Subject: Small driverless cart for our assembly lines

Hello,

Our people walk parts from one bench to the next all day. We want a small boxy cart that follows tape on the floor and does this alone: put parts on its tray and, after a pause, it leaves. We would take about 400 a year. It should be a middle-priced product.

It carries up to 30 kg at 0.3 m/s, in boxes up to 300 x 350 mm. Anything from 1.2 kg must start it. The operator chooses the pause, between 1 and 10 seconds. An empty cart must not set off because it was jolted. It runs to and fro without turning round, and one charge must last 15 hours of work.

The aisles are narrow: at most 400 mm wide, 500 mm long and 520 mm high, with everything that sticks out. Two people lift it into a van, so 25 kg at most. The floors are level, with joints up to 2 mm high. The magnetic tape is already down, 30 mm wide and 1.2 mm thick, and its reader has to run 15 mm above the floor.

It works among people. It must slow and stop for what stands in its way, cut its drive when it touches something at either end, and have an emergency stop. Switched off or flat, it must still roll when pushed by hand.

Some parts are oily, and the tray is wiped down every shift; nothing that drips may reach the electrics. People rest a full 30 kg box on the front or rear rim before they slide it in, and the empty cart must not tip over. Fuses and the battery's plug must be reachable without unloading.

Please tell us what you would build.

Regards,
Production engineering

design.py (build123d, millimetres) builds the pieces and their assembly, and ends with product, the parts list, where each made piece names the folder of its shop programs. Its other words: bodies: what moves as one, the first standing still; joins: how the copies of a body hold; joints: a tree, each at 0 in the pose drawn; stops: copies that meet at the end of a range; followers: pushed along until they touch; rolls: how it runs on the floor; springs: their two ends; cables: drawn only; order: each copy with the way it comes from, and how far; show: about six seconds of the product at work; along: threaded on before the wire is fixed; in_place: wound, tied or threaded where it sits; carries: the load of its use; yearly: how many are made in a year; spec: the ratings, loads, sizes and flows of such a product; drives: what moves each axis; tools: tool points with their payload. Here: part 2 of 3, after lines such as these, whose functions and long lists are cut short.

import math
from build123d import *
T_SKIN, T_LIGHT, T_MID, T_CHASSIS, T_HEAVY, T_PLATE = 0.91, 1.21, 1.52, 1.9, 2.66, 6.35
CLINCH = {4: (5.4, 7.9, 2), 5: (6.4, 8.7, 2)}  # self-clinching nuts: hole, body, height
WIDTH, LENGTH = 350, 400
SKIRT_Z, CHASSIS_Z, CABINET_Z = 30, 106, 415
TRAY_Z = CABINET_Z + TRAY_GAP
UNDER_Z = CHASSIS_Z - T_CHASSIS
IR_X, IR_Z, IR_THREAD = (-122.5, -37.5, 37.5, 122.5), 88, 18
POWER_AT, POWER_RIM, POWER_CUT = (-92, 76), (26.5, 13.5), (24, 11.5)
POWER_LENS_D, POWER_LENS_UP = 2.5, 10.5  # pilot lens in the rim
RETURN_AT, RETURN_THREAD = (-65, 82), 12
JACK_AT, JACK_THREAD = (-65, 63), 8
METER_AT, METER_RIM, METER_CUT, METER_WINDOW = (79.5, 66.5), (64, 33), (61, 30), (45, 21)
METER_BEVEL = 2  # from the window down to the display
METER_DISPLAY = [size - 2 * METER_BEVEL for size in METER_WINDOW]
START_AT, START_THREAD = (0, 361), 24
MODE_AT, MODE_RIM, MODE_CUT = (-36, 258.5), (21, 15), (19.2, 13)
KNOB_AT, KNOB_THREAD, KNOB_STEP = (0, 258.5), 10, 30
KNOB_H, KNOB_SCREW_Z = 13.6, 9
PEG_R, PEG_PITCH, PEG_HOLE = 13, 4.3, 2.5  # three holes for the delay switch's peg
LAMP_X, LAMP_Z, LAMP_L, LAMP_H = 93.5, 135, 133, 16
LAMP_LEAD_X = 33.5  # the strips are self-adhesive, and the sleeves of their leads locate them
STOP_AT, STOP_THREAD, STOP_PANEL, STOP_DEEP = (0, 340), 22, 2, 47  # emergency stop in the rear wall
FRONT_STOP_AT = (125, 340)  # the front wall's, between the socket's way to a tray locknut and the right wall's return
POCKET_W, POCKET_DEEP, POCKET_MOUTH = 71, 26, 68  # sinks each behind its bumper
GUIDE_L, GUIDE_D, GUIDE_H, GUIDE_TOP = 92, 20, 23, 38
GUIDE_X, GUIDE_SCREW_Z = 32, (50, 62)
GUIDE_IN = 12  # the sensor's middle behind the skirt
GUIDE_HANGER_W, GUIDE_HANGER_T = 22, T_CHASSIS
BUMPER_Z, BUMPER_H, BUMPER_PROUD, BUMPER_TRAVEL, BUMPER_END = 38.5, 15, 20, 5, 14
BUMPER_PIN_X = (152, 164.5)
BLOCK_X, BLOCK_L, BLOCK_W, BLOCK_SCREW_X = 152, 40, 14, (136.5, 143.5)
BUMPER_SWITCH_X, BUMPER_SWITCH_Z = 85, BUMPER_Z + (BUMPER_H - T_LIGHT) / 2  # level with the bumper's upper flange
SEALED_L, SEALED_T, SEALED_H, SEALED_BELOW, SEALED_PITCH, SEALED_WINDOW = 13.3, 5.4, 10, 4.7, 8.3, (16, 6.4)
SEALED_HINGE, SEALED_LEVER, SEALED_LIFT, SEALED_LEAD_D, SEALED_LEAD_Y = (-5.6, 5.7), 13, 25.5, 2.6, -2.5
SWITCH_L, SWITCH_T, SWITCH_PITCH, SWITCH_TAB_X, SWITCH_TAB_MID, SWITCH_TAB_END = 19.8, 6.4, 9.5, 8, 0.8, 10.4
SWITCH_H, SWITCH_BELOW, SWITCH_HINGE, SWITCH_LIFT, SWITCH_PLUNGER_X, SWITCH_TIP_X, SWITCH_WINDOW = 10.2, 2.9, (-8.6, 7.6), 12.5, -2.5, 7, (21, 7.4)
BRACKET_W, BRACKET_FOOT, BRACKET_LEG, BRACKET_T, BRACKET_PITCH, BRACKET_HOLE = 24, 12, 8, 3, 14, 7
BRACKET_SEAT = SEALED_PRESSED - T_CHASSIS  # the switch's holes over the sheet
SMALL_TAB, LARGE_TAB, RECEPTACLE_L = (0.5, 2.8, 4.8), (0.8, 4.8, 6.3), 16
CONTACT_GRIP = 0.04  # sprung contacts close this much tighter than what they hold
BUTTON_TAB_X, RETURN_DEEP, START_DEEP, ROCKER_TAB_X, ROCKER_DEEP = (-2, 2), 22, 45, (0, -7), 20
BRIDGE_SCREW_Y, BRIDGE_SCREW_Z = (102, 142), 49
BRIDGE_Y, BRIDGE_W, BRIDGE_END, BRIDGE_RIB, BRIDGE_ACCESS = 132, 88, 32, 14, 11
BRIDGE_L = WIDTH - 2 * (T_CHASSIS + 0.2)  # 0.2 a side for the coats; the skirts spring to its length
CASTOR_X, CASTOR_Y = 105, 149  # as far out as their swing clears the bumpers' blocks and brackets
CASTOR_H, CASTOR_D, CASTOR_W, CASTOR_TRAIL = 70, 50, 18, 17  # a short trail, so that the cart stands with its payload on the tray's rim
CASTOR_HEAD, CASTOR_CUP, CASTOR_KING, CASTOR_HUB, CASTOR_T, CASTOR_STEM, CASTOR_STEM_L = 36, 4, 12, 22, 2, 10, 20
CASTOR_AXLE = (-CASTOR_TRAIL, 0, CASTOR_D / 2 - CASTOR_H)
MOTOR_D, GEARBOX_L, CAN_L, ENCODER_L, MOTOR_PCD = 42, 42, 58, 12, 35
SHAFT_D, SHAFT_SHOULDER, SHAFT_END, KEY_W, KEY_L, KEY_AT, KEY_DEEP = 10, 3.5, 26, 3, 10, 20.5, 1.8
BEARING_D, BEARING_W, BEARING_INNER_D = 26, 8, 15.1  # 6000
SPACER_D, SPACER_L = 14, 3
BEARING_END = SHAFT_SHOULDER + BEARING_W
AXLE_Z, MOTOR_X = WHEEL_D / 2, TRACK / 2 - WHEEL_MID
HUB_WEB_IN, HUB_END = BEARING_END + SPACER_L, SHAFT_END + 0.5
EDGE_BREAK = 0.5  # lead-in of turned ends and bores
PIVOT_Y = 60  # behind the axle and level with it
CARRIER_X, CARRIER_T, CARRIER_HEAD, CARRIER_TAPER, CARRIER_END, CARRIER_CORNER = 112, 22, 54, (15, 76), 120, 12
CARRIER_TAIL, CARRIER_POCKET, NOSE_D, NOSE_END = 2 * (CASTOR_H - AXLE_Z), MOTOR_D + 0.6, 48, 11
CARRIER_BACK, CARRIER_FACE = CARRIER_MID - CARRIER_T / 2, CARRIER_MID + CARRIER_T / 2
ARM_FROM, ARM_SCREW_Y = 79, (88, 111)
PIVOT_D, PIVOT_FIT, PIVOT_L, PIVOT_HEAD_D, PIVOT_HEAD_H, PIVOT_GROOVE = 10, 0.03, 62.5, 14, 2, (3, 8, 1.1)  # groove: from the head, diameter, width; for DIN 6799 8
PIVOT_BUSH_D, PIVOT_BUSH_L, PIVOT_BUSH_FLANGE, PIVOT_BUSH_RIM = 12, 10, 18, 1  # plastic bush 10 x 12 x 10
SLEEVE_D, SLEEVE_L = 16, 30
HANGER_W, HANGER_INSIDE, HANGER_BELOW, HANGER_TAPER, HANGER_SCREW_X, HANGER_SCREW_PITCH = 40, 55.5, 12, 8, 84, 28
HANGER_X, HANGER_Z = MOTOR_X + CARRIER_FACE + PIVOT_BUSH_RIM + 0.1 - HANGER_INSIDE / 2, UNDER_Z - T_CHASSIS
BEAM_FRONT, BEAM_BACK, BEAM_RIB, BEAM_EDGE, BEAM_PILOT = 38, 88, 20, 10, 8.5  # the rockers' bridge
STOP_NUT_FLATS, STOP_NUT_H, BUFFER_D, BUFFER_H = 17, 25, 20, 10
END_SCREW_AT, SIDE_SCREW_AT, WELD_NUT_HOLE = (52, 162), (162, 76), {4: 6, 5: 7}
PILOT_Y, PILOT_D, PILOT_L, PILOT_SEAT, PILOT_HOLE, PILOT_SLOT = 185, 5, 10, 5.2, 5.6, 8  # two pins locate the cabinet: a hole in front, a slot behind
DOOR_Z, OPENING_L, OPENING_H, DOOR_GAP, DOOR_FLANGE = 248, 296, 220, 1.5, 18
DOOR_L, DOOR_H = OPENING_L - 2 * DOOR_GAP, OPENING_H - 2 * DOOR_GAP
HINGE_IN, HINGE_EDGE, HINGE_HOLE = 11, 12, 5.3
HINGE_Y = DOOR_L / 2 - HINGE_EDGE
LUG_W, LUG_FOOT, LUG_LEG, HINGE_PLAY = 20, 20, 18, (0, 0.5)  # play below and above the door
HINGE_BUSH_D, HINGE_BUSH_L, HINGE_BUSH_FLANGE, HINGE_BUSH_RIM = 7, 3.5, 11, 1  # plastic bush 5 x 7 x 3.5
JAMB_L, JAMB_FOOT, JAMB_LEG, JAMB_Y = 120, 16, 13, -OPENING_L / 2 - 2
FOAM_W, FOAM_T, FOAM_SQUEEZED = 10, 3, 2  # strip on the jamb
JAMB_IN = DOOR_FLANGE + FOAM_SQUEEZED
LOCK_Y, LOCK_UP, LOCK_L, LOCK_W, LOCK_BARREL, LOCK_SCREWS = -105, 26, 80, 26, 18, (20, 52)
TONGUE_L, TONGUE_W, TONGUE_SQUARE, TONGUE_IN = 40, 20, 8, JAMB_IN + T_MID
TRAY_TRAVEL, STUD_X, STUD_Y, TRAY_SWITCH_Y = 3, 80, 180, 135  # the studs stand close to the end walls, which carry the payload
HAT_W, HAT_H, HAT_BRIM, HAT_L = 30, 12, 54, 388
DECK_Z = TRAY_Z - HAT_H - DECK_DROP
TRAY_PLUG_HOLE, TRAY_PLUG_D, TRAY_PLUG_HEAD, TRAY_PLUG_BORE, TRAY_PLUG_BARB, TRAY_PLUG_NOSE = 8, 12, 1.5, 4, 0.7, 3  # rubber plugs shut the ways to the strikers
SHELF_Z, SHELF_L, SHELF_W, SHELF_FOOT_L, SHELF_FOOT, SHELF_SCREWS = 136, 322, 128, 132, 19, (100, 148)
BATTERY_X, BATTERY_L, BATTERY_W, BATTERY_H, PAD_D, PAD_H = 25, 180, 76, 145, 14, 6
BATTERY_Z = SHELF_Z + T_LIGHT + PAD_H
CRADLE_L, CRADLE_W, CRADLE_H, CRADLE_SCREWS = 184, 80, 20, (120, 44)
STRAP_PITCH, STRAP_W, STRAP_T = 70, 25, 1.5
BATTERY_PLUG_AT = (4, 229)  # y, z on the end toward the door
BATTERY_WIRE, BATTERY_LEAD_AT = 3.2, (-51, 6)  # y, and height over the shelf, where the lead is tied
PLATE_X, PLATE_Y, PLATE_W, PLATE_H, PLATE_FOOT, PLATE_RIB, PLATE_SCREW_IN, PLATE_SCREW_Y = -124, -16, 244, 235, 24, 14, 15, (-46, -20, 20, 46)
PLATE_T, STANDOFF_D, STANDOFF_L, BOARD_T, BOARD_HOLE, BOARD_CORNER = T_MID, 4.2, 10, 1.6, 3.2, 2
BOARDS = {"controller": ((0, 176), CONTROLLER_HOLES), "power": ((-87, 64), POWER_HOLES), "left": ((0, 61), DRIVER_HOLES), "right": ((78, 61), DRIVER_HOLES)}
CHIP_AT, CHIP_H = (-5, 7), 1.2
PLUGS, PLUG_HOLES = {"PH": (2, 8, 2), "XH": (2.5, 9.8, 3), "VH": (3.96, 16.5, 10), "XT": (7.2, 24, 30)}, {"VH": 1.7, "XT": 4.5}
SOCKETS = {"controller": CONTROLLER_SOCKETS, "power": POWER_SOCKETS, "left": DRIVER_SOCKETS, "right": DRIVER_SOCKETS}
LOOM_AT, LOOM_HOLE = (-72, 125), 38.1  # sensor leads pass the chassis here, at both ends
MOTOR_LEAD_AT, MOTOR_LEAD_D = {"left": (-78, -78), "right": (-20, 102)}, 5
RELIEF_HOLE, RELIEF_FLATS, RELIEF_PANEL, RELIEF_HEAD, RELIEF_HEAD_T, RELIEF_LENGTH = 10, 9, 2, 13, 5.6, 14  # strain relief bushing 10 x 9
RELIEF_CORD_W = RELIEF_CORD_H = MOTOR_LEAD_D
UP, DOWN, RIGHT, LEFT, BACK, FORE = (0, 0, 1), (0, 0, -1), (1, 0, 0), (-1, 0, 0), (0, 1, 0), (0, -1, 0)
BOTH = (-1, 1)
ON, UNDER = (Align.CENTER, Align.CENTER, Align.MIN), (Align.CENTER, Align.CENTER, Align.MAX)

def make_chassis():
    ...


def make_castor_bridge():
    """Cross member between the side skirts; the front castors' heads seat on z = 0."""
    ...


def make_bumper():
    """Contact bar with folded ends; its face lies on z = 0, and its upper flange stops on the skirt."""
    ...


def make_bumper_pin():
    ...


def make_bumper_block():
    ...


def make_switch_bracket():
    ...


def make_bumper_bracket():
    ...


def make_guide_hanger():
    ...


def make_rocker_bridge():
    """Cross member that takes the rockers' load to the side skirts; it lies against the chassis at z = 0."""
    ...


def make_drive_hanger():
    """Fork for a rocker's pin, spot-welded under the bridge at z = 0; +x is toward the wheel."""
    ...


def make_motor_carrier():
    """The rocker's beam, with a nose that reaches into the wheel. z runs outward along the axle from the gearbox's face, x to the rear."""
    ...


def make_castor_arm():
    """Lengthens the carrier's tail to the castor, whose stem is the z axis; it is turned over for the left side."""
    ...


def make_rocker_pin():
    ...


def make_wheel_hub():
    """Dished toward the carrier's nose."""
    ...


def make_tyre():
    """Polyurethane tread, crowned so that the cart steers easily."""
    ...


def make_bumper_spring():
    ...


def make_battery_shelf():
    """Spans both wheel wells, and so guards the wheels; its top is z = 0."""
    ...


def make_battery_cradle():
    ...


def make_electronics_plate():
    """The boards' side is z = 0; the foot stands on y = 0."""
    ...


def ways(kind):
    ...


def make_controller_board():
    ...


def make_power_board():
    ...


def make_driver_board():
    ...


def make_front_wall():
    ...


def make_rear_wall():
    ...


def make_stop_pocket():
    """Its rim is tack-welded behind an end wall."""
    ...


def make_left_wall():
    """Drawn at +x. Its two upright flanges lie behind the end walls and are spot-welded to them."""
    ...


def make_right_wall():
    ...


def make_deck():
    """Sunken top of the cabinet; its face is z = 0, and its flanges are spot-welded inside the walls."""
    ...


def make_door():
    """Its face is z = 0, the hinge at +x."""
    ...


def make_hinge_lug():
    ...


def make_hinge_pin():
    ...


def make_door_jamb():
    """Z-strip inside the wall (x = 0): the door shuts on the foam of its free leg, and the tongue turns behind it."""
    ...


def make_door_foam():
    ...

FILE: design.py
# ---------------------------------------------------------------- Bought: fasteners

def make_screw(d, length, head_d, head_h, key):
    """Button or pan head; the head bears on z = 0."""
    with BuildPart() as screw:
        with BuildSketch(Plane.XZ):
            with BuildLine():
                Polyline((0.22 * head_d, head_h), (0, head_h), (0, -length), (0.39 * d, -length), (d / 2, 0.12 * d - length), (d / 2, 0), (head_d / 2, 0), (head_d / 2, 0.15 * head_h))
                RadiusArc((head_d / 2, 0.15 * head_h), (0.22 * head_d, head_h), -0.6 * head_d)
            make_face()
        revolve(axis=Axis.Z)
        with BuildSketch(Plane.XY.offset(head_h)):
            if key:
                RegularPolygon(key / 2, 6, major_radius=False)
            else:
                Rectangle(0.45 * head_d, 0.12 * head_d)
                Rectangle(0.12 * head_d, 0.45 * head_d)
        extrude(amount=-0.6 * head_h, mode=Mode.SUBTRACT)
    return screw.part


def make_button_screw(d, length):
    return make_screw(d, length, *{3: (5.7, 1.65, 2), 4: (7.6, 2.2, 2.5), 5: (9.5, 2.75, 3), 6: (10.5, 3.3, 4)}[d])


def make_set_screw(d, length):
    with BuildPart() as screw:
        Cylinder(d / 2, length, align=UNDER)
        with BuildSketch():
            RegularPolygon(d / 4, 6, major_radius=False)
        extrude(amount=-2, mode=Mode.SUBTRACT)
    return screw.part


def make_pilot_pin():
    """Its head is projection-welded under the sheet, at z = 0."""
    with BuildPart() as pin:
        Cylinder(PILOT_D / 2, PILOT_L, align=ON)
        chamfer(pin.edges().group_by(Axis.Z)[-1], 1.2)
        Cylinder(11 / 2, 1.5, align=UNDER)
    return pin.part


def make_nut(d, flats, height, collar=0, pilot=0, rim=0):
    with BuildPart() as nut:
        with BuildSketch():
            RegularPolygon(flats / 2, 6, major_radius=False)
        extrude(amount=height)
        if collar:
            Cylinder(0.47 * flats, height + collar, align=ON)
        if pilot:
            Cylinder(pilot / 2, 0.6, align=UNDER)
        if rim:
            Cylinder(rim / 2, 1.2, align=ON)
        Hole(d / 2)
    return nut.part


def make_ring_nut(d, outer, height):
    """Ribbed plastic nut of a panel part, done up by hand."""
    with BuildPart() as nut:
        with BuildSketch():
            Circle(outer / 2)
            with PolarLocations(outer / 2, 12):
                Circle(0.04 * outer, mode=Mode.SUBTRACT)
            Circle(d / 2, mode=Mode.SUBTRACT)
        extrude(amount=height)
    return nut.part


def make_clinch_nut(d):
    hole, body, height = CLINCH[d]
    with BuildPart() as nut:
        Cylinder(body / 2, height, align=ON)
        Cylinder(hole / 2, 0.9, align=UNDER)
        Hole(d / 2)
    return nut.part


def make_ring(bore, outer, height):
    with BuildPart() as ring:
        Cylinder(outer / 2, height, align=ON)
        Hole(bore / 2)
    return ring.part


def make_e_clip(groove, outer, t):
    """DIN 6799, open toward +x."""
    with BuildPart() as clip:
        with BuildSketch():
            Circle(outer / 2)
            Circle(groove / 2, mode=Mode.SUBTRACT)
            Rectangle(outer, 0.84 * groove, align=(Align.MIN, Align.CENTER), mode=Mode.SUBTRACT)
        extrude(amount=t)
    return clip.part


def make_loom_grommet():
    """Nylon snap bushing: its head bears on z = 0, and its fingers lock behind the sheet."""
    bore, head, length, top = 33.3, 41, 11.5, 1.6
    sleeve, grip = LOOM_HOLE / 2 - 0.05, T_CHASSIS + 0.1
    with BuildPart() as grommet:
        with BuildSketch(Plane.XZ) as profile:
            Polygon((bore / 2, top), (bore / 2, top - length), (sleeve - 0.4, top - length), (sleeve + 0.5, -grip), (sleeve, -grip), (sleeve, 0), (head / 2, 0), (head / 2, top), align=None)
            fillet(profile.vertices().group_by(Axis.Y)[-1], 0.8)
        revolve(axis=Axis.Z)
        with PolarLocations(LOOM_HOLE / 2, 8):
            Box(6, 1, length, align=UNDER, mode=Mode.SUBTRACT)
    return grommet.part


def make_relief_bushing():
    tail, corner = RELIEF_LENGTH - RELIEF_HEAD_T, min(RELIEF_CORD_W, RELIEF_CORD_H) / 2 - 0.01
    with BuildPart() as bushing:
        Cylinder(RELIEF_HOLE / 2 - 0.1, RELIEF_PANEL + 0.1, align=(Align.CENTER, Align.CENTER, Align.MAX))
        with Locations((0, 0, -tail)):
            Cone(RELIEF_HOLE / 2 - 0.9, RELIEF_HOLE / 2 + 0.5, tail - RELIEF_PANEL - 0.1, align=(Align.CENTER, Align.CENTER, Align.MIN))  # snaps behind the panel
        Box(2 * RELIEF_HOLE, RELIEF_FLATS - 0.2, 2 * RELIEF_LENGTH, mode=Mode.INTERSECT)
        with BuildSketch():
            Circle(RELIEF_HEAD / 2)
            Rectangle(RELIEF_HEAD, RELIEF_FLATS + 2.4, mode=Mode.INTERSECT)
        extrude(amount=RELIEF_HEAD_T)
        fillet(bushing.faces().sort_by(Axis.Z)[-1].edges(), 0.8)
        with BuildSketch(Plane.XY.offset(-tail)):
            RectangleRounded(RELIEF_CORD_W, RELIEF_CORD_H, corner)
        extrude(amount=RELIEF_LENGTH, mode=Mode.SUBTRACT)
        for y, z in ((0.5, -tail), (-0.5, -0.35 * tail), (0.5, 0.4 * RELIEF_HEAD_T)):
            with BuildSketch(Plane.XY.offset(z)):
                with Locations((0, y)):
                    RectangleRounded(RELIEF_CORD_W, RELIEF_CORD_H, corner)
            extrude(amount=0.4 * tail, mode=Mode.SUBTRACT)  # what stays between are the ridges that bend and grip the cord
        with Locations((0, 0, -tail)):
            Box(2 * RELIEF_HOLE, 0.3, tail, align=(Align.CENTER, Align.CENTER, Align.MIN), mode=Mode.SUBTRACT)  # split between the halves
        with Locations((0, 0, 0)):
            Box(RELIEF_HEAD, 0.3, RELIEF_HEAD_T, align=(Align.MAX, Align.CENTER, Align.MIN), mode=Mode.SUBTRACT)  # the other side of the head is the hinge
    return bushing.part


def make_pad(d, height):
    with BuildPart() as pad:
        Cone(0.42 * d, d / 2, height, align=UNDER)
    return pad.part


def make_tray_plug():
    """Rubber blanking plug; the tray's floor lies in its groove, from z = 0 up."""
    r = TRAY_PLUG_HOLE / 2
    with BuildPart() as bung:
        with Locations((0, 0, T_SKIN)):
            Cylinder(TRAY_PLUG_D / 2, TRAY_PLUG_HEAD, align=ON)
        fillet(bung.edges().sort_by(Axis.Z)[-1], 1)
        Cylinder(r + 0.2, T_SKIN, align=ON)  # squeezed in the hole
        Cone(r - TRAY_PLUG_BARB, r + TRAY_PLUG_BARB, TRAY_PLUG_NOSE, align=UNDER)
        Cylinder(TRAY_PLUG_BORE / 2, TRAY_PLUG_NOSE, align=UNDER, mode=Mode.SUBTRACT)
    return bung.part


def make_loom_tie():
    """Takes the pull of the loom, whose axis is z; its mount sticks on z = 0, beside the grommet."""
    bundle, reach = 29, 36
    with BuildPart() as tie:
        with BuildSketch(Plane.XY.offset(3.5)):
            Circle(bundle / 2 + 1.2)
            Rectangle(reach, 2.4, align=(Align.MIN, Align.CENTER))
            Circle(bundle / 2, mode=Mode.SUBTRACT)
        extrude(amount=4.8)
        with Locations((reach, 0)):
            Box(20, 20, 1.5, align=ON)
            Box(8, 8, 9.5, align=ON)
    return tie.part


def make_battery_tie():
    """Holds the battery's two wires, which run along x, over its mount."""
    with BuildPart() as tie:
        Box(19, 19, 1.5, align=ON)
        Box(8, 8, BATTERY_LEAD_AT[1] - BATTERY_WIRE / 2 - 0.2, align=ON)
        with BuildSketch(Plane.YZ):
            with Locations((0, BATTERY_LEAD_AT[1])):
                SlotOverall(2 * BATTERY_WIRE + 3, BATTERY_WIRE + 2.6)
                SlotOverall(2 * BATTERY_WIRE + 0.6, BATTERY_WIRE + 0.2, mode=Mode.SUBTRACT)
        extrude(amount=1.8, both=True)
    return tie.part


def make_cable_clamp():
    with BuildPart() as clamp:
        Box(30, 14, 1.2, align=ON)
        Box(24, 8, 6, align=ON)
        with Locations((0, 0, 3)):
            Box(21, 8, 3.6, mode=Mode.SUBTRACT)
    return clamp.part


# ---------------------------------------------------------------- Bought: running gear

def make_gear_motor():
    """Planetary gearbox, motor can and encoder cap with its socket; the gearbox's face is z = 0."""
    with BuildPart() as motor:
        Cylinder(MOTOR_D / 2, GEARBOX_L, align=UNDER)
        chamfer(motor.edges().filter_by(GeomType.CIRCLE), 0.4)
        with Locations((0, 0, -GEARBOX_L)):
            Cylinder(MOTOR_D / 2 - 0.3, CAN_L, align=UNDER)
        with Locations((0, 0, -GEARBOX_L - CAN_L)):
            Cylinder(MOTOR_D / 2 - 2, ENCODER_L, align=UNDER)
            with Locations((MOTOR_D / 2, 0, -ENCODER_L / 2)):
                Box(10, 16, 7)
        Cylinder(BEARING_D / 2 - 0.02, 3, align=ON)
        with PolarLocations(MOTOR_PCD / 2, 4, 45):
            Hole(4 / 2, depth=8)
        Hole(6.1, depth=8)
    return motor.part


def make_motor_shaft():
    with BuildPart() as shaft:
        with Locations((0, 0, SHAFT_SHOULDER)):
            Cylinder(6, SHAFT_SHOULDER + 8, align=UNDER)
        Cylinder(SHAFT_D / 2 - 0.01, SHAFT_END, align=ON)
        chamfer(shaft.edges().group_by(Axis.Z)[-1], EDGE_BREAK)
        with Locations((SHAFT_D / 2, 0, KEY_AT)):
            Box(2 * KEY_DEEP, KEY_W, KEY_L, mode=Mode.SUBTRACT)
        with Locations((0, 0, SHAFT_END)):
            Hole(4 / 2, depth=10)
    return shaft.part


def make_key():
    with BuildPart() as key:
        Box(KEY_L, KEY_W, KEY_W, align=ON)
        chamfer(key.edges(), 0.2)
    return key.part


def make_bearing_outer_ring():
    """With the balls and seals, which lie a little in from its faces."""
    with BuildPart() as ring:
        Cylinder(BEARING_D / 2, BEARING_W, align=ON)
        with Locations((0, 0, 0), (0, 0, BEARING_W)):
            Cylinder(10.8, 0.6, mode=Mode.SUBTRACT)
        Hole(BEARING_INNER_D / 2 + 0.05)
    return ring.part


def make_flanged_bush(bore, d, length, flange_d, rim):
    """Its flange seats on z = 0."""
    with BuildPart() as bush:
        Cylinder(d / 2, length - rim, align=UNDER)
        chamfer(bush.edges().group_by(Axis.Z)[0], EDGE_BREAK)
        Cylinder(flange_d / 2, rim, align=ON)
        Hole(bore / 2 + 0.03)
    return bush.part


def make_castor_head():
    with BuildPart() as head:
        Cylinder(CASTOR_HEAD / 2, CASTOR_CUP, align=UNDER)  # cup of the ball race
        fillet(head.edges().sort_by(Axis.Z)[-1], CASTOR_CUP / 2)
        Cylinder(CASTOR_KING / 2, CASTOR_CUP + CASTOR_T + 0.4, align=UNDER)
        with Locations((0, 0, -CASTOR_CUP - CASTOR_T - 0.4)):
            Cylinder(CASTOR_KING / 2 + 2.5, 2, align=UNDER)  # the king pin's riveted end
        Cylinder(CASTOR_STEM / 2, CASTOR_STEM_L, align=ON)
        chamfer(head.edges().sort_by(Axis.Z)[-1], 1)
    return head.part


def make_castor_fork():
    top, axle, half = -CASTOR_CUP - 0.2, CASTOR_AXLE[2], 0.33 * CASTOR_HEAD
    with BuildPart() as fork:
        with Locations((0, 0, top)):
            Cylinder(CASTOR_HEAD / 2, CASTOR_T, align=UNDER)
            Hole(CASTOR_KING / 2 + 0.1)
        for s in BOTH:
            with BuildSketch(Plane.XZ.offset(s * (CASTOR_HUB + CASTOR_T) / 2)):
                Polygon((half, top), (-half, top), (-CASTOR_TRAIL - 7.4, axle + 2), (-CASTOR_TRAIL + 6.7, axle - 3.7), align=None)
                with Locations((-CASTOR_TRAIL, axle)):
                    Circle(7.8)
            extrude(amount=CASTOR_T / 2, both=True)
            with Locations(Plane((-CASTOR_TRAIL, s * (CASTOR_HUB / 2 + CASTOR_T), axle), RIGHT, (0, s, 0))):
                Cylinder(5, 2.4, align=ON)  # the axle's riveted head
        with Locations(Location(CASTOR_AXLE, (90, 0, 0))):
            Cylinder(3, CASTOR_HUB)
    return fork.part


def make_castor_wheel():
    with BuildPart() as wheel:
        with Locations(Location(CASTOR_AXLE, (90, 0, 0))):
            Cylinder(CASTOR_D / 2, CASTOR_W)
            fillet(wheel.edges().filter_by(GeomType.CIRCLE), 0.2 * CASTOR_W)
            with Locations((0, 0, -CASTOR_W / 2), (0, 0, CASTOR_W / 2)):
                Cylinder(0.37 * CASTOR_D, CASTOR_W / 2, mode=Mode.SUBTRACT)
            Cylinder(7, CASTOR_HUB - 0.4)
            Hole(3.1)
    return wheel.part


# ---------------------------------------------------------------- Bought: sensors and controls; the panel's face is z = 0

def make_ir_sensor():
    with BuildPart() as sensor:
        Cylinder(10, 9, align=ON)
        fillet(sensor.edges().group_by(Axis.Z)[-1], 3)
        with Locations((-3.4, 0, 5.8), (3.4, 0, 5.8)):
            Sphere(4.4)  # sending and receiving lens
        Cylinder(IR_THREAD / 2, 30, align=UNDER)
        Cylinder(7.5, 38, align=UNDER)
    return sensor.part


def make_guide_sensor():
    """Hall sensor bar; its top is z = 0, and its row of lamps faces -y."""
    with BuildPart() as sensor:
        Box(GUIDE_L, GUIDE_D, GUIDE_H, align=UNDER)
        fillet(sensor.edges().filter_by(Axis.Y), 1)
        Cylinder(4, 6, align=ON)  # lead's sleeve
        with GridLocations(2 * GUIDE_X, 0, 2, 1):
            Hole(4 / 2, depth=9)
        with BuildSketch(Plane.XZ.offset(GUIDE_D / 2)):
            with Locations((0, 5 - GUIDE_H)):
                with GridLocations(10, 0, 8, 1):
                    Circle(1.8)
                with GridLocations(GUIDE_L - 7, 0, 2, 1):
                    Circle(1.5)  # cover screws
        extrude(amount=0.6)
    return sensor.part


def make_switch_case():
    """Subminiature microswitch, lying on z = 0 with its lever at +y and three push-on tabs at -y."""
    top = SWITCH_H - SWITCH_BELOW
    with BuildPart() as case:
        with Locations((0, top - SWITCH_H / 2)):
            Box(SWITCH_L, SWITCH_H, SWITCH_T, align=ON)
        chamfer(case.edges().filter_by(Axis.Z), 0.4)
        with GridLocations(SWITCH_PITCH, 0, 2, 1):
            Hole(2.35 / 2)
        with Locations((SWITCH_PLUNGER_X, top - 1.4, SWITCH_T / 2)):
            Box(2.9, 2.8, 2.1, mode=Mode.SUBTRACT)  # the plunger's guide
        with Locations((*SWITCH_HINGE, SWITCH_T / 2)):
            Cylinder(0.65, 3.8, mode=Mode.SUBTRACT)
        with BuildSketch(Plane.XY.offset(SWITCH_T - 1.2)):
            with Locations((0, top - SWITCH_H / 2)):
                Rectangle(SWITCH_L, SWITCH_H)
                Rectangle(SWITCH_L - 0.4, SWITCH_H - 0.4, mode=Mode.SUBTRACT)
        extrude(amount=0.15, mode=Mode.SUBTRACT)  # joint of case and cover
    return case.part


def make_switch_lever():
    foot = SWITCH_H - SWITCH_BELOW - 1
    head = SWITCH_HINGE[1] + (SWITCH_PLUNGER_X - SWITCH_HINGE[0]) * math.tan(math.radians(SWITCH_LIFT)) - 0.1
    with BuildPart() as lever:
        with Locations(Location((*SWITCH_HINGE, SWITCH_T / 2), (0, 0, SWITCH_LIFT))):
            Cylinder(0.6, 3.6)
            with Locations((8, 0)):
                Box(16, 0.3, 3.6)
        with Locations(Location((SWITCH_PLUNGER_X, (head + foot) / 2, SWITCH_T / 2), (90, 0, 0))):
            Cylinder(1, head - foot)  # plunger
    return lever.part


def make_switch_terminals():
    xs = (-SWITCH_TAB_X, SWITCH_TAB_MID, SWITCH_TAB_X)
    with BuildPart() as tabs:
        with Locations(*[(x, -(SWITCH_TAB_END + SWITCH_BELOW) / 2, SWITCH_T / 2) for x in xs]):
            Box(SMALL_TAB[0], SWITCH_TAB_END - SWITCH_BELOW, SMALL_TAB[1])
        with Locations(*[Location((x, 2.2 - SWITCH_TAB_END, SWITCH_T / 2), (0, 90, 0)) for x in xs]):
            Cylinder(0.6, 2, mode=Mode.SUBTRACT)
    return tabs.part


def make_sealed_switch():
    """It lies on z = 0 with its lever at +y; its potted lead leaves at -x."""
    with BuildPart() as case:
        with Locations((0, SEALED_H / 2 - SEALED_BELOW)):
            Box(SEALED_L, SEALED_H, SEALED_T, align=ON)
        chamfer(case.edges().filter_by(Axis.Z), 0.3)
        with GridLocations(SEALED_PITCH, 0, 2, 1):
            Hole(2.2 / 2)
        with Locations((*SEALED_HINGE, SEALED_T / 2)):
            Cylinder(0.65, 3.8, mode=Mode.SUBTRACT)
    return case.part


def make_sealed_lever():
    with BuildPart() as lever:
        with Locations(Location((*SEALED_HINGE, SEALED_T / 2), (0, 0, SEALED_LIFT))):
            Cylinder(0.6, 3.6)
            with Locations((SEALED_LEVER / 2, 0)):
                Box(SEALED_LEVER, 0.3, 3.6)
    return lever.part


def make_receptacle(thick, width, grip):
    """Insulated push-on receptacle; the tab's tip is z = 0, and the wire leaves at +z."""
    with BuildPart() as receptacle:
        with Locations((0, 0, -grip)):
            Box(thick + 2.4, width + 2.2, RECEPTACLE_L, align=ON)
        fillet(receptacle.edges().filter_by(Axis.Z), 0.8)
        Box(thick - CONTACT_GRIP, width, grip, align=UNDER, mode=Mode.SUBTRACT)
    return receptacle.part


def snap_barbs(length, width, panel):
    """The two wedges that catch behind a panel at the ends of a cut-out."""
    end = length / 2 - 0.2
    with BuildPart() as barbs:
        with BuildSketch(Plane.XZ):
            Polygon((-end, -panel - 5), (end, -panel - 5), (end + 0.7, -panel - 0.1), (-end - 0.7, -panel - 0.1), align=None)
        extrude(amount=0.22 * width, both=True)
    return barbs.part


def make_rocker_housing(rim, cut, panel, lens=False):
    with BuildPart() as housing:
        Box(*rim, 2, align=ON)
        fillet(housing.edges().filter_by(Axis.Z), 1)
        chamfer(housing.faces().sort_by(Axis.Z)[-1].edges(), 0.5)
        Box(cut[0] - 0.3, cut[1] - 0.3, 12.5, align=UNDER)
        add(snap_barbs(*cut, panel))
        with Locations((0, 0, -4.5)):
            Box(16.9, cut[1] - 1.7, 8, align=ON, mode=Mode.SUBTRACT)
        with Locations(Location((0, 0, 1), (90, 0, 0))):
            Cylinder(0.65, cut[1] - 0.8, mode=Mode.SUBTRACT)
        with Locations(*[(x, 0, -ROCKER_DEEP) for x in ROCKER_TAB_X]):
            Box(*LARGE_TAB[:2], ROCKER_DEEP - 12.5, align=ON)
        if lens:
            with Locations((-POWER_LENS_UP, 0, 1.6)):
                Sphere(POWER_LENS_D / 2)
    return housing.part


def make_rocker(cut):
    """Drawn with its -x end pressed; the pivot is 1 above the panel."""
    with BuildPart() as rocker:
        with BuildSketch(Plane.XZ):
            with Locations(Location((0, 1), 10)):
                Circle(8.3)
                Polygon((0, 1.3), (-8.3, 2.8), (-8.3, -2), (8.3, -2), (8.3, 2.8), align=None, mode=Mode.INTERSECT)
        extrude(amount=cut[1] / 2 - 1, both=True)
        with Locations(Location((0, 0, 1), (90, 0, 0))):
            Cylinder(0.6, cut[1] - 0.9)
    return rocker.part


def make_button_body(bezel, height, cap, thread, depth):
    with BuildPart() as body:
        Cylinder(bezel / 2, height, align=ON)
        fillet(body.edges().group_by(Axis.Z)[-1], 0.35 * (bezel - cap))
        with Locations((0, 0, 1)):
            Cylinder(cap / 2 + 0.15, height, align=ON, mode=Mode.SUBTRACT)
        Cylinder(thread / 2, 0.6 * depth, align=UNDER)
        Box(0.65 * thread, 0.45 * thread, depth - 5, align=UNDER)  # contact block
        with Locations(*[(x, 0) for x in BUTTON_TAB_X]):
            Box(*SMALL_TAB[:2], depth, align=UNDER)
    return body.part


def make_button_cap(cap, travel, rim, dome):
    with BuildPart() as button:
        with BuildSketch(Plane.XZ) as profile:
            with BuildLine():
                Polyline((0, rim + dome), (0, 1 + travel), (cap / 2, 1 + travel), (cap / 2, rim))
                TangentArc((0, rim + dome), (cap / 2, rim), tangent=(1, 0))
            make_face()
            fillet(profile.vertices().group_by(Axis.X)[-1].sort_by(Axis.Y)[-1], 0.8)
        revolve(axis=Axis.Z)
    return button.part


def make_stop_body():
    with BuildPart() as body:
        Cylinder(29.5 / 2, 11, align=ON)
        fillet(body.edges().group_by(Axis.Z)[-1], 1.2)
        Cylinder(STOP_THREAD / 2, 13, align=UNDER)
        with Locations((0, 0, 11)):
            Hole(9.17, depth=6)
    return body.part


def make_stop_head():
    with BuildPart() as head:
        with Locations((0, 0, 20)):
            Cylinder(15, 19, align=ON)
        fillet(head.edges().group_by(Axis.Z)[-1], 9.5)
        fillet(head.edges().group_by(Axis.Z)[0], 1.5)
        with Locations((0, 0, 10.2)):
            Cylinder(9.02, 26, align=ON)
        with BuildSketch(Plane.XY.offset(39)):  # arrows: it is released by a twist
            for a in (0, 120, 240):
                SlotArc(CenterArc((0, 0), 5.7, a, 60), 1.05)
            with PolarLocations(5.7, 3):
                RegularPolygon(2.1, 3, rotation=30)
        extrude(amount=-0.7, mode=Mode.SUBTRACT)
    return head.part


def make_stop_nut():
    """As sold, for a panel of STOP_PANEL."""
    with BuildPart() as nut:
        with BuildSketch(Plane.XY.offset(-STOP_PANEL)):
            Circle(14.5)
            with PolarLocations(14.5, 12):
                Circle(1.45, mode=Mode.SUBTRACT)
            Circle(STOP_THREAD / 2, mode=Mode.SUBTRACT)
        extrude(amount=-6)
    return nut.part


def make_stop_contacts():
    with BuildPart() as contacts:
        with Locations((0, 0, -13)):
            Box(29.5, 29.5, 6, align=UNDER)  # coupling on the body's end
        fillet(contacts.edges().filter_by(Axis.Z), 2)
        with Locations((0, 0, -STOP_DEEP)):
            Box(9.7, 38, STOP_DEEP - 19, align=ON)
            with Locations((0, -19, 8), (0, 19, 8)):
                Box(4.5, 12, 4.5, mode=Mode.SUBTRACT)  # the wires go in here
            with GridLocations(0, 28, 1, 2):
                Cylinder(3.25, 6, mode=Mode.SUBTRACT)
                with Locations((0, 0, 1)):
                    Cylinder(2.75, 2.4, align=ON)  # terminal screws
                    Box(5.5, 1, 1.6, mode=Mode.SUBTRACT)
    return contacts.part


def make_jack():
    with BuildPart() as jack:
        Cylinder(5, 2, align=ON)
        Cylinder(JACK_THREAD / 2, 8, align=UNDER)
        Cylinder(3.25, 13, align=UNDER)
        with BuildSketch(Plane.XY.offset(2)):
            Circle(2.85)
            Circle(1, mode=Mode.SUBTRACT)
        extrude(amount=-9, mode=Mode.SUBTRACT)
    return jack.part


def make_meter_case():
    with BuildPart() as case:
        Box(*METER_RIM, 3, align=ON)
        fillet(case.edges().filter_by(Axis.Z), 1.5)
        Box(METER_CUT[0] - 0.3, METER_CUT[1] - 0.3, 22, align=UNDER)
        add(snap_barbs(*METER_CUT, T_CHASSIS))
        with Locations((0, 0, 2.2)):
            Box(METER_RIM[0] - 4, METER_RIM[1] - 4, 1, align=ON, mode=Mode.SUBTRACT)
        with Locations((0, 0, -2)):
            Box(*METER_DISPLAY, 5, align=ON, mode=Mode.SUBTRACT)
        with BuildSketch(Plane.XY.offset(2.2)):
            Rectangle(*METER_WINDOW)
        extrude(amount=-METER_BEVEL, taper=45, mode=Mode.SUBTRACT)
    return case.part


def make_meter_keypad():
    with BuildPart() as keypad:
        with BuildSketch(Plane.XY.offset(2.2)):
            Rectangle(METER_RIM[0] - 4, METER_RIM[1] - 4)
            Rectangle(*METER_WINDOW, mode=Mode.SUBTRACT)
        extrude(amount=0.6)
        with Locations((-26.3, 3, 2.8), (-26.3, -6, 2.8)):
            Box(4, 4.5, 0.6, align=ON)  # keys that set the alarm
    return keypad.part


def make_meter_display():
    with BuildPart() as display:
        with Locations((0, 0, -2)):
            Box(*METER_DISPLAY, 2, align=ON)
    return display.part


def make_delay_switch():
    with BuildPart() as body:
        with Locations((0, 0, -T_SKIN)):
            Cylinder(15, 14.5, align=UNDER)
            Cylinder(KNOB_THREAD / 2, 7, align=ON)
            with Locations((0, PEG_R)):
                Cylinder(PEG_HOLE / 2 - 0.15, T_SKIN - 0.1, align=ON)
            with Locations((0, 0, -14.5)), PolarLocations(5, 5):
                Box(0.5, 2, 6, align=UNDER)  # solder lugs
        Hole(3.05, depth=7)
    return body.part

def make_delay_shaft():
    with BuildPart() as shaft:
        with Locations((0, 0, -7)):
            Cylinder(3, KNOB_H + 5, align=ON)
        with Locations((0, -3, KNOB_SCREW_Z + 1)):
            Box(6, 3, 6, mode=Mode.SUBTRACT)  # flat for the set screw
    return shaft.part


def make_knob():
    with BuildPart() as knob:
        with Locations((0, 0, 0.6)):
            Cone(12, 11, 4, align=ON)
        with BuildSketch(Plane.XY.offset(4.6)) as grip:
            Circle(10)
            with PolarLocations(14, 6):
                Circle(5, mode=Mode.SUBTRACT)
            fillet(grip.vertices(), 1)
        extrude(amount=KNOB_H - 4.6)
        for d, depth in ((17, 3.2), (KNOB_THREAD + 0.6, 6.6), (6.05, KNOB_H - 2)):  # room for nut, bush and shaft
            Hole(d / 2, depth=depth)
        with Locations((0, 0, KNOB_H)):
            Hole(6.5, depth=1)
            with Locations((0, 8.5)):
                Box(0.7, 4, 0.8, mode=Mode.SUBTRACT)  # pointer
        with Locations(Plane.XZ), Locations((0, KNOB_SCREW_Z)):
            Cylinder(1.5, 12, align=ON, mode=Mode.SUBTRACT)
    return knob.part


def make_knob_cap():
    with BuildPart() as cap:
        with Locations((0, 0, KNOB_H - 1)):
            Cylinder(6.5, 1.3, align=ON)
        chamfer(cap.edges().group_by(Axis.Z)[-1], 0.3)
    return cap.part


def make_lamp_base():
    with BuildPart() as base:
        with BuildSketch():
            RectangleRounded(LAMP_L, LAMP_H, 3)
        extrude(amount=1.5)
        with GridLocations(2 * LAMP_LEAD_X, 0, 2, 1):
            Cylinder(3, 5, align=UNDER)  # sleeves of the leads in and out
    return base.part


def make_lamp_lens():
    with BuildPart() as lens:
        with BuildSketch(Plane.XY.offset(1.5)):
            RectangleRounded(LAMP_L - 2, LAMP_H - 2, 2.2)
        extrude(amount=2)
        fillet(lens.edges().group_by(Axis.Z)[-1], 1.2)
    return lens.part


def make_lock_body():
    with BuildPart() as body:
        with BuildSketch():
            with Locations((0, (LOCK_W - LOCK_L) / 2)):
                SlotOverall(LOCK_L, LOCK_W, rotation=90)
        extrude(amount=6)
        fillet(body.edges().group_by(Axis.Z)[-1], 2.5)
        Cylinder(LOCK_BARREL / 2, TONGUE_IN - 0.3, align=UNDER)
        Hole(6.1)
        with Locations(*[(0, -down) for down in LOCK_SCREWS]):
            Hole(4 / 2, depth=5)
    return body.part


def make_lock_handle():
    with BuildPart() as handle:
        with BuildSketch(Plane.XY.offset(6.1)):
            with Locations((0, (LOCK_W - LOCK_L) / 2)):
                SlotOverall(LOCK_L - 9, LOCK_W - 9, rotation=90)
        extrude(amount=3.5)
        fillet(handle.edges().group_by(Axis.Z)[-1], 1.5)
        with Locations((0, 0, -TONGUE_IN)):
            Cylinder(6, TONGUE_IN + 10.2, align=ON)
            Box(TONGUE_SQUARE, TONGUE_SQUARE, T_HEAVY - 0.2, align=UNDER)
            Hole(4 / 2, depth=8)
        with Locations((0, 0, 10)):
            Box(1.6, 7, 6, mode=Mode.SUBTRACT)  # keyway
    return handle.part


# ---------------------------------------------------------------- Bought: battery and board parts

def make_battery():
    with BuildPart() as pack:
        Box(BATTERY_L, BATTERY_W, BATTERY_H, align=ON)
        fillet(pack.edges(), 4)
        with Locations((BATTERY_L / 2, BATTERY_PLUG_AT[0], BATTERY_PLUG_AT[1] - BATTERY_Z)):
            Box(12, 16, 8.4 - CONTACT_GRIP, mode=Mode.SUBTRACT)  # XT60 socket
    return pack.part


def make_battery_plug():
    with BuildPart() as plug:
        with BuildSketch(Plane.XY.offset(-6)) as outline:
            Rectangle(16, 8.4)
            chamfer(outline.vertices().group_by(Axis.X)[0], 2.5)  # keyed
            with GridLocations(PLUGS["XT"][0], 0, 2, 1):
                Circle(BATTERY_WIRE / 2 + 0.1, mode=Mode.SUBTRACT)  # the wires run to its two contacts
        extrude(amount=20)
    return plug.part


def make_strap():
    """Cinch strap round the battery and through the shelf, whose top is z = 0."""
    top = BATTERY_Z - SHELF_Z + BATTERY_H
    with BuildPart() as strap:
        with BuildSketch(Plane.YZ):
            with Locations((0, (top - T_LIGHT) / 2)):
                RectangleRounded(CRADLE_W + 2 * STRAP_T, top + T_LIGHT + 2 * STRAP_T, STRAP_T + 0.2)
                Rectangle(CRADLE_W, top + T_LIGHT, mode=Mode.SUBTRACT)
        extrude(amount=STRAP_W / 2, both=True)
        with Locations((0, 0, top + STRAP_T)):
            Box(STRAP_W + 6, 14, 3, align=ON)  # buckle
    return strap.part


def make_connector(kind):
    """A header with its keyed plug on; it stands on z = 0, the row of pins along x."""
    pitch, high, _ = PLUGS[kind[:2]]  # only the header is soldered, and the plug pulls off
    ends, width, low = {"PH": (1.9, 4.5, 6), "XH": (2.4, 5.75, 7), "VH": (0, 8.5, 3.2), "XT": (1.2, 8.2, 16)}[kind[:2]]
    length = pitch * ways(kind) + ends
    with BuildPart() as connector:
        Box(length, width, low, align=ON)
        Box(length - 1, width - 1.6, high, align=ON)
        with Locations((0, width / 2 - 0.8)):
            Box(length / 3, 1.6, high - 1.5, align=ON)  # key and latch
    return connector.part


def make_driver_chip():
    with BuildPart() as chip:
        Box(4.4, 5, CHIP_H, align=ON)
        with GridLocations(5.3, 0.65, 2, 8):
            Box(1.1, 0.3, 0.6, align=ON)
    return chip.part


def make_heat_sink():
    with BuildPart() as sink:
        Box(14, 14, 10, align=ON)
        with Locations((0, 0, 2)), GridLocations(0, 2.6, 1, 5):
            Box(14, 1.6, 8, align=ON, mode=Mode.SUBTRACT)
    return sink.part


# ---------------------------------------------------------------- Places

FLIP = Rot(180, 0, 0)
HALVES = [Rot(0, 0, 0), Rot(0, 0, 180)]  # front then rear, right then left


def twice(places):
    return [half * place for half in HALVES for place in places]


def front(x, z, inside=0, turn=0):
    """On the front face, +z of the piece pointing out."""
    return Location((x, inside - LENGTH / 2, z), (90, 0, turn))


def outboard(x, y, z):
    """+z of the piece pointing to the right, +y up."""
    return Plane((x, y, z), BACK, RIGHT).location


def behind(places, stack):
    """Where the nuts go for screws or panel parts at these places."""
    return [place * Pos(0, 0, -stack) * FLIP for place in places]


def grid(x, y, z, at=(0, 0)):
    return [Pos(at[0] + sx * x / 2, at[1] + sy * y / 2, z) for sx in BOTH for sy in BOTH]


def on_board(board, u, v, above=0):
    x, y = BOARDS[board][0]
    return PLATE * Pos(x + u, y + v, STANDOFF_L - PLATE_T + above)


def connectors(kind):
    return [on_board(board, u, v, BOARD_T) for board, sockets in SOCKETS.items() for k, u, v in sockets.values() if k == kind]


IR_SENSORS = twice([front(x, IR_Z) for x in IR_X])
POWER, RETURN, JACK, METER = front(*POWER_AT, turn=-90), front(*RETURN_AT), front(*JACK_AT), front(*METER_AT)
START, MODE, KNOB, STOP = front(*START_AT), front(*MODE_AT, turn=-90), front(*KNOB_AT), HALVES[1] * front(*STOP_AT, POCKET_DEEP)
STOPS = [STOP, front(*FRONT_STOP_AT, POCKET_DEEP)]  # rear, front
LAMPS = [front(s * LAMP_X, LAMP_Z) for s in BOTH]
INSIDE_Y = T_CHASSIS - LENGTH / 2
GUIDES = twice([Pos(0, INSIDE_Y + GUIDE_IN, GUIDE_TOP)])
GUIDE_HANGERS = twice([Plane((s * GUIDE_X, INSIDE_Y, GUIDE_TOP), LEFT, BACK).location for s in BOTH])
HANGER_SCREWS = twice([front(s * GUIDE_X, z) for s in BOTH for z in GUIDE_SCREW_Z])
BUMPERS = twice([front(0, BUMPER_Z, -BUMPER_PROUD)])
BUMPER_SCREWS = [bumper * Pos(s * x, 0) for bumper in BUMPERS for s in BOTH for x in BUMPER_PIN_X]
BLOCKS = twice([front(s * BLOCK_X, BUMPER_Z, T_CHASSIS, 90 - 90 * s) for s in BOTH])
BUMPER_BRACKETS = twice([Location((s * BUMPER_SWITCH_X, INSIDE_Y, BUMPER_SWITCH_Z - SEALED_T / 2), (-90, 0, 0)) for s in BOTH])
BUMPER_SEATS = [b * Location((0, 0, BRACKET_SEAT), (90, 0, 180)) for b in BUMPER_BRACKETS]
BUMPER_SWITCHES = [seat * Location((0, 0, SEALED_T), (0, 180, 0)) if k % 2 else seat for k, seat in enumerate(BUMPER_SEATS)]  # every lever points outward
TRAY_BRACKETS = [Location((sx * (STUD_X + SWITCH_T / 2), sy * TRAY_SWITCH_Y + sx * SWITCH_TIP_X, DECK_Z), -90 * sx) for sx in BOTH for sy in BOTH]
SWITCHES = [b * Location((0, 0, BRACKET_SEAT), (90, 0, 0)) for b in TRAY_BRACKETS]
SWITCH_SCREWS = [seat * Pos(s * pitch / 2, 0, t) for seats, pitch, t in ((BUMPER_SEATS, SEALED_PITCH, SEALED_T), (SWITCHES, SWITCH_PITCH, SWITCH_T)) for seat in seats for s in BOTH]
BRACKET_SCREWS = [b * Pos(s * BRACKET_PITCH / 2, BRACKET_HOLE, -t) * FLIP for brackets, t in ((BUMPER_BRACKETS, T_CHASSIS), (TRAY_BRACKETS, T_MID)) for b in brackets for s in BOTH]
STRIKERS = grid(2 * STUD_X, 2 * TRAY_SWITCH_Y, TRAY_Z - HAT_H)
# The tips of the push-on tabs; a tray switch uses its common and its normally open one
RETURN_TABS, START_TABS, POWER_TABS, MODE_TABS = (behind([place * Pos(x, 0) for x in xs], deep) for place, xs, deep in (
    (RETURN, BUTTON_TAB_X, RETURN_DEEP), (START, BUTTON_TAB_X, START_DEEP), (POWER, ROCKER_TAB_X, ROCKER_DEEP), (MODE, ROCKER_TAB_X, ROCKER_DEEP)))
TRAY_TABS = [switch * Location((x, -SWITCH_TAB_END, SWITCH_T / 2), (90, 0, 0)) for switch in SWITCHES for x in (-SWITCH_TAB_X, SWITCH_TAB_MID)]
BRIDGE_SCREWS = twice([Pos(0, -y, 0) * half * outboard(WIDTH / 2, 0, BRIDGE_SCREW_Z) for half in HALVES for y in BRIDGE_SCREW_Y])
CASTORS = [Location((-sx * CASTOR_X, sy * CASTOR_Y, CASTOR_H), -90) for sy in BOTH for sx in BOTH]  # trailing as the cart runs forward
DRIVES = twice([outboard(MOTOR_X, 0, AXLE_Z)])
CARRIERS = [drive * half for drive, half in zip(DRIVES, HALVES)]  # both tails point to the rear
PIVOTS = [Pos(0, PIVOT_Y, 0) * drive for drive in DRIVES]
PIVOT_PINS = behind(PIVOTS, MOTOR_X - HANGER_X + HANGER_INSIDE / 2 + T_HEAVY)
ARMS = [Pos(CASTOR_X, CASTOR_Y, CASTOR_H), Location((-CASTOR_X, CASTOR_Y, CASTOR_H + T_PLATE), (0, 180, 0))]
DRIVE_SCREWS = [place * FLIP for place in grid(2 * HANGER_SCREW_X, HANGER_SCREW_PITCH, HANGER_Z - T_HEAVY, (0, PIVOT_Y))]
SHELF_FIXINGS = grid(*SHELF_SCREWS, CHASSIS_Z + T_LIGHT)
CRADLE_FIXINGS = grid(*CRADLE_SCREWS, SHELF_Z + T_LIGHT, (BATTERY_X, 0))
PLATE_FIXINGS = [Pos(PLATE_X - PLATE_SCREW_IN, y, SHELF_Z + PLATE_T) for y in PLATE_SCREW_Y]
PLATE = outboard(PLATE_X, 0, SHELF_Z)
BOARD_FIXINGS = [on_board(board, u, v, BOARD_T) for board, (_, holes) in BOARDS.items() for u, v in holes]
CABINET_HOLES = [place * FLIP for place in twice([Pos(s * END_SCREW_AT[0], -END_SCREW_AT[1], UNDER_Z) for s in BOTH]) + twice([Pos(SIDE_SCREW_AT[0], s * SIDE_SCREW_AT[1], UNDER_Z) for s in BOTH])]
CABINET_SCREWS = [hole * Pos(0, 0, T_CHASSIS if BEAM_FRONT < hole.position.Y < BEAM_BACK else 0) for hole in CABINET_HOLES]  # two bear on the rockers' bridge
DOOR = outboard(WIDTH / 2, 0, DOOR_Z)
LOCK = DOOR * Pos(LOCK_Y, LOCK_UP)
HINGES = [Location((WIDTH / 2 - HINGE_IN, HINGE_Y, DOOR_Z + s * (DOOR_H / 2 - T_SKIN)), (90 + 90 * s, 0, 0)) for s in BOTH]
LUGS = [Plane((WIDTH / 2 - T_SKIN, HINGE_Y, DOOR_Z + s * (DOOR_H / 2 + HINGE_BUSH_RIM + play)), (0, -s, 0), LEFT).location for s, play in zip(BOTH, HINGE_PLAY)]
STUDS = grid(2 * STUD_X, 2 * STUD_Y, TRAY_Z)
TRAY_BUSHES = grid(2 * STUD_X, 2 * STUD_Y, DECK_Z)
LANE_X, LANE_Z = (-60, -56, -52, -48), DECK_Z - T_MID - 3  # the cabinet's leads under the deck
WIRE, CHARGE_WIRE, POWER_WIRE = 1.4, 1.8, 2.4  # single wires of 0.25, 0.5 and 1.25 mm2
CONNECTOR_KINDS = sorted({kind for sockets in SOCKETS.values() for kind, _, _ in sockets.values()})

if __name__ == "__main__":
    m3x5, m3x6, m4x5, m4x6, m4x8, m4x16, m5x10 = (make_button_screw(d, l) for d, l in ((3, 5), (3, 6), (4, 5), (4, 6), (4, 8), (4, 16), (5, 10)))
    clinch4, clinch5 = (make_clinch_nut(d) for d in (4, 5))

    def at(places, piece, shift=Location()):
        return [place * shift * piece for place in places]

    assembly = Compound(children=[
        Location() * make_chassis(),  # Chassis-1
        *at([Pos(LOOM_AT[0], s * LOOM_AT[1], CHASSIS_Z) for s in BOTH], make_loom_grommet()),  # Loom grommet
        *at([Pos(x, y, CHASSIS_Z) for x, y in MOTOR_LEAD_AT.values()], make_relief_bushing()),  # Motor grommet
        *at([Pos(LOOM_AT[0], s * LOOM_AT[1], CHASSIS_Z) for s in BOTH], make_loom_tie()),  # Loom tie
        *at([Pos(0, s * PILOT_Y, UNDER_Z) for s in BOTH], make_pilot_pin()),  # Pilot pin
        *at(IR_SENSORS, make_ir_sensor()),  # Obstacle sensor
        *at(behind(IR_SENSORS, T_CHASSIS), make_ring_nut(IR_THREAD, 23, 5)),  # Obstacle sensor nut
        POWER * make_rocker_housing(POWER_RIM, POWER_CUT, T_CHASSIS, lens=True),  # Power switch-1
        POWER * make_rocker(POWER_CUT),  # Power rocker-1
        RETURN * make_button_body(16, 5, 12, RETURN_THREAD, RETURN_DEEP),  # Return button-1
        RETURN * make_button_cap(12, 1.5, 7.5, 0.8),  # Return cap-1
        *at(behind([RETURN], T_CHASSIS), make_ring_nut(RETURN_THREAD, 16, 3)),  # Return nut
        JACK * make_jack(),  # Charging socket-1
        *at(behind([JACK], T_CHASSIS), make_nut(JACK_THREAD, 13, 4)),  # Socket nut
        METER * make_meter_case(),  # Voltmeter-1
        METER * make_meter_keypad(),  # Voltmeter keypad-1
        METER * make_meter_display(),  # Voltmeter display-1
        *at(GUIDES, make_guide_sensor()),  # Guide sensor
        *at(GUIDE_HANGERS, make_guide_hanger()),  # Guide hanger
        *at([guide * Pos(s * GUIDE_X, 0, GUIDE_HANGER_T) for guide in GUIDES for s in BOTH], m4x8),  # Guide screw
        *at(HANGER_SCREWS, m4x8),  # Hanger screw
        *at(behind(HANGER_SCREWS, T_CHASSIS + GUIDE_HANGER_T), clinch4),  # Hanger nut
        *at(BUMPERS, make_bumper()),  # Bumper
        *at(BUMPER_SCREWS, m4x8),  # Bumper screw
        *at(BUMPER_SCREWS, make_bumper_pin(), Pos(0, 0, -T_LIGHT)),  # Bumper pin
        *at(BUMPER_SCREWS, make_bumper_spring(), Pos(0, 0, -BUMPER_PROUD)),  # Bumper spring
        *at(BLOCKS, make_bumper_block()),  # Bumper block
        *at([block * Pos(x - BLOCK_X, 0, T_CHASSIS) for block in BLOCKS for x in BLOCK_SCREW_X], make_screw(2.9, 13, 5.5, 2.4, 0)),  # Block screw
        *at(BUMPER_BRACKETS, make_bumper_bracket()),  # Bumper bracket
        *at(BUMPER_SWITCHES, make_sealed_switch()),  # Bumper switch
        *at(BUMPER_SWITCHES, make_sealed_lever()),  # Bumper switch lever
        *at(TRAY_BRACKETS, make_switch_bracket()),  # Switch bracket
        *at(SWITCHES, make_switch_case()),  # Microswitch
        *at(SWITCHES, make_switch_lever()),  # Microswitch lever
        *at(SWITCHES, make_switch_terminals()),  # Microswitch terminals
        *at(SWITCH_SCREWS, make_screw(2, 10, 4, 1.6, 0)),  # Switch screw
        *at(BRACKET_SCREWS, m3x5),  # Bracket screw
        *at(RETURN_TABS + START_TABS + TRAY_TABS, make_receptacle(*SMALL_TAB)),  # Small receptacle
        *at(POWER_TABS + MODE_TABS, make_receptacle(*LARGE_TAB)),  # Large receptacle
        Pos(0, -BRIDGE_Y, CASTOR_H) * make_castor_bridge(),  # Castor bridge-1
        Pos(0, 0, UNDER_Z) * make_rocker_bridge(),  # Rocker bridge-1
        *at(BRIDGE_SCREWS, m4x8),  # Bridge screw
        *at(behind(BRIDGE_SCREWS, (WIDTH - BRIDGE_L) / 2 + T_CHASSIS), clinch4),  # Bridge nut
        *at(CASTORS, make_castor_head()),  # Castor head
        *at(CASTORS, make_castor_fork()),  # Castor fork
        *at(CASTORS, make_castor_wheel()),  # Castor wheel
        *at(CASTORS[:2], make_nut(CASTOR_STEM, 15, 10, collar=3.5, rim=21.8), Pos(0, 0, T_CHASSIS)),  # Castor nut
        *at(CASTORS[2:], make_nut(CASTOR_STEM, STOP_NUT_FLATS, STOP_NUT_H), Pos(0, 0, T_PLATE)),  # Rocker stop nut
        *at(ARMS, make_castor_arm()),  # Castor arm
        *at([Pos(-s * CARRIER_X, y, CASTOR_H + T_PLATE) for s in BOTH for y in ARM_SCREW_Y], make_button_screw(6, 20)),  # Arm screw
        *at([Pos(0, PIVOT_Y, 0) * place for place in twice([Pos(HANGER_X, 0, HANGER_Z)])], make_drive_hanger()),  # Drive hanger
        *at(DRIVE_SCREWS, m5x10),  # Drive screw
        *at(behind(DRIVE_SCREWS, T_HEAVY + 2 * T_CHASSIS), clinch5),  # Drive nut
        *at(PIVOT_PINS, make_rocker_pin()),  # Rocker pin
        *at(PIVOT_PINS, make_e_clip(PIVOT_GROOVE[1], 16, 1), Location((0, 0, -PIVOT_GROOVE[0] - 1.05), -90)),  # Rocker clip
        *at(PIVOTS, make_ring(PIVOT_D + 0.2, SLEEVE_D, SLEEVE_L), Pos(0, 0, CARRIER_BACK - PIVOT_BUSH_RIM - SLEEVE_L)),  # Rocker sleeve
        *at([pivot * seat for pivot in PIVOTS for seat in (Pos(0, 0, CARRIER_FACE), Pos(0, 0, CARRIER_BACK) * FLIP)], make_flanged_bush(PIVOT_D, PIVOT_BUSH_D, PIVOT_BUSH_L, PIVOT_BUSH_FLANGE, PIVOT_BUSH_RIM)),  # Rocker bush
        *at(twice([Pos(CARRIER_X, 0, UNDER_Z)]), make_pad(BUFFER_D, BUFFER_H)),  # Rocker buffer
        *at(CARRIERS, make_motor_carrier()),  # Motor carrier
        *at(DRIVES, make_bearing_outer_ring(), Pos(0, 0, SHAFT_SHOULDER)),  # Bearing outer ring
        *at(DRIVES, make_ring(SHAFT_D, BEARING_INNER_D, BEARING_W), Pos(0, 0, SHAFT_SHOULDER)),  # Bearing inner ring
        *at(DRIVES, make_ring(SHAFT_D + 0.1, SPACER_D, SPACER_L), Pos(0, 0, BEARING_END)),  # Wheel spacer
        *at(DRIVES, make_gear_motor()),  # Gear motor
        *at(DRIVES, make_motor_shaft()),  # Motor shaft
        *at([drive * Rot(0, 0, 45 + 90 * k) * Pos(MOTOR_PCD / 2, 0, NOSE_END) for drive in DRIVES for k in range(4)], m4x16),  # Motor screw
        *at(DRIVES, make_key(), Location((SHAFT_D / 2 - KEY_DEEP, 0, KEY_AT), (0, 90, 0))),  # Key
        *at(DRIVES, make_wheel_hub()),  # Wheel hub
        *at(DRIVES, make_tyre()),  # Tyre
        *at(DRIVES, make_ring(4.3, 16, 1.5), Pos(0, 0, HUB_END)),  # Wheel washer
        *at(DRIVES, m4x8, Pos(0, 0, HUB_END + 1.5)),  # Wheel screw
        Pos(0, 0, SHELF_Z) * make_battery_shelf(),  # Battery shelf-1
        *at(SHELF_FIXINGS + CRADLE_FIXINGS + PLATE_FIXINGS, m4x6),  # Shelf screw
        *at(behind(SHELF_FIXINGS, T_LIGHT + T_CHASSIS) + behind(CRADLE_FIXINGS, 2 * T_LIGHT) + behind(PLATE_FIXINGS, PLATE_T + T_LIGHT), clinch4),  # Shelf nut
        Pos(BATTERY_X, 0, SHELF_Z) * make_battery_cradle(),  # Battery cradle-1
        *at(grid(BATTERY_L - 24, BATTERY_W - 24, SHELF_Z + T_LIGHT, (BATTERY_X, 0)), make_pad(PAD_D, PAD_H), FLIP),  # Battery pad
        Pos(BATTERY_X, 0, BATTERY_Z) * make_battery(),  # Battery-1
        outboard(BATTERY_X + BATTERY_L / 2, *BATTERY_PLUG_AT) * make_battery_plug(),  # Battery plug-1
        *at([Pos(BATTERY_X + s * STRAP_PITCH / 2, 0, SHELF_Z) for s in BOTH], make_strap()),  # Battery strap
        Pos(BATTERY_X, BATTERY_LEAD_AT[0], SHELF_Z) * make_battery_tie(),  # Battery tie-1
        PLATE * make_electronics_plate(),  # Electronics plate-1
        *at(BOARD_FIXINGS, make_ring(3, STANDOFF_D, STANDOFF_L), Pos(0, 0, -BOARD_T - STANDOFF_L)),  # Standoff
        *at(BOARD_FIXINGS, m3x6),  # Board screw
        on_board("controller", 0, 0) * make_controller_board(),  # Controller board-1
        on_board("power", 0, 0) * make_power_board(),  # Power board-1
        *at([on_board(side, 0, 0) for side in ("left", "right")], make_driver_board()),  # Driver board
        *at([on_board(side, *CHIP_AT, BOARD_T) for side in ("left", "right")], make_driver_chip()),  # Driver chip
        *at([on_board(side, *CHIP_AT, BOARD_T + CHIP_H) for side in ("left", "right")], make_heat_sink()),  # Heat sink
        *at(connectors("PH2"), make_connector("PH2")),  # PH2 connector
        *at(connectors("PH3"), make_connector("PH3")),  # PH3 connector
        *at(connectors("PH4"), make_connector("PH4")),  # PH4 connector
        *at(connectors("XH2"), make_connector("XH2")),  # XH2 connector
        *at(connectors("XH3"), make_connector("XH3")),  # XH3 connector
        *at(connectors("XH4"), make_connector("XH4")),  # XH4 connector
        *at(connectors("XH5"), make_connector("XH5")),  # XH5 connector
        *at(connectors("XH6"), make_connector("XH6")),  # XH6 connector
        *at(connectors("XH10"), make_connector("XH10")),  # XH10 connector
        *at(connectors("XH12"), make_connector("XH12")),  # XH12 connector
        *at(connectors("VH2"), make_connector("VH2")),  # VH2 connector
        *at(connectors("VH3"), make_connector("VH3")),  # VH3 connector
        *at(connectors("VH4"), make_connector("VH4")),  # VH4 connector
        *at(connectors("VH6"), make_connector("VH6")),  # VH6 connector
        *at(connectors("XT60"), make_connector("XT60")),  # XT60 connector
        Location() * make_front_wall(),  # Front wall-1
        HALVES[1] * make_rear_wall(),  # Rear wall-1
        *at(STOPS, make_stop_pocket(), Pos(0, 0, -T_SKIN)),  # Stop pocket
        Location() * make_right_wall(),  # Right wall-1
        HALVES[1] * make_left_wall(),  # Left wall-1
        Pos(0, 0, DECK_Z) * make_deck(),  # Deck-1
        *at(CABINET_SCREWS, m5x10),  # Cabinet screw
        *at(behind(CABINET_HOLES, T_CHASSIS + T_SKIN), make_nut(5, 9, 4, pilot=WELD_NUT_HOLE[5] - 0.2)),  # Weld nut
        *at(LUGS, make_hinge_lug()),  # Hinge lug
        Pos(WIDTH / 2 - T_SKIN, JAMB_Y, DOOR_Z) * make_door_jamb(),  # Door jamb-1
        outboard(WIDTH / 2 - JAMB_IN, JAMB_Y + JAMB_LEG - FOAM_W / 2 - 0.5, DOOR_Z) * make_door_foam(),  # Door foam-1
        DOOR * make_door(),  # Door-1
        *at(HINGES, make_hinge_pin()),  # Hinge pin
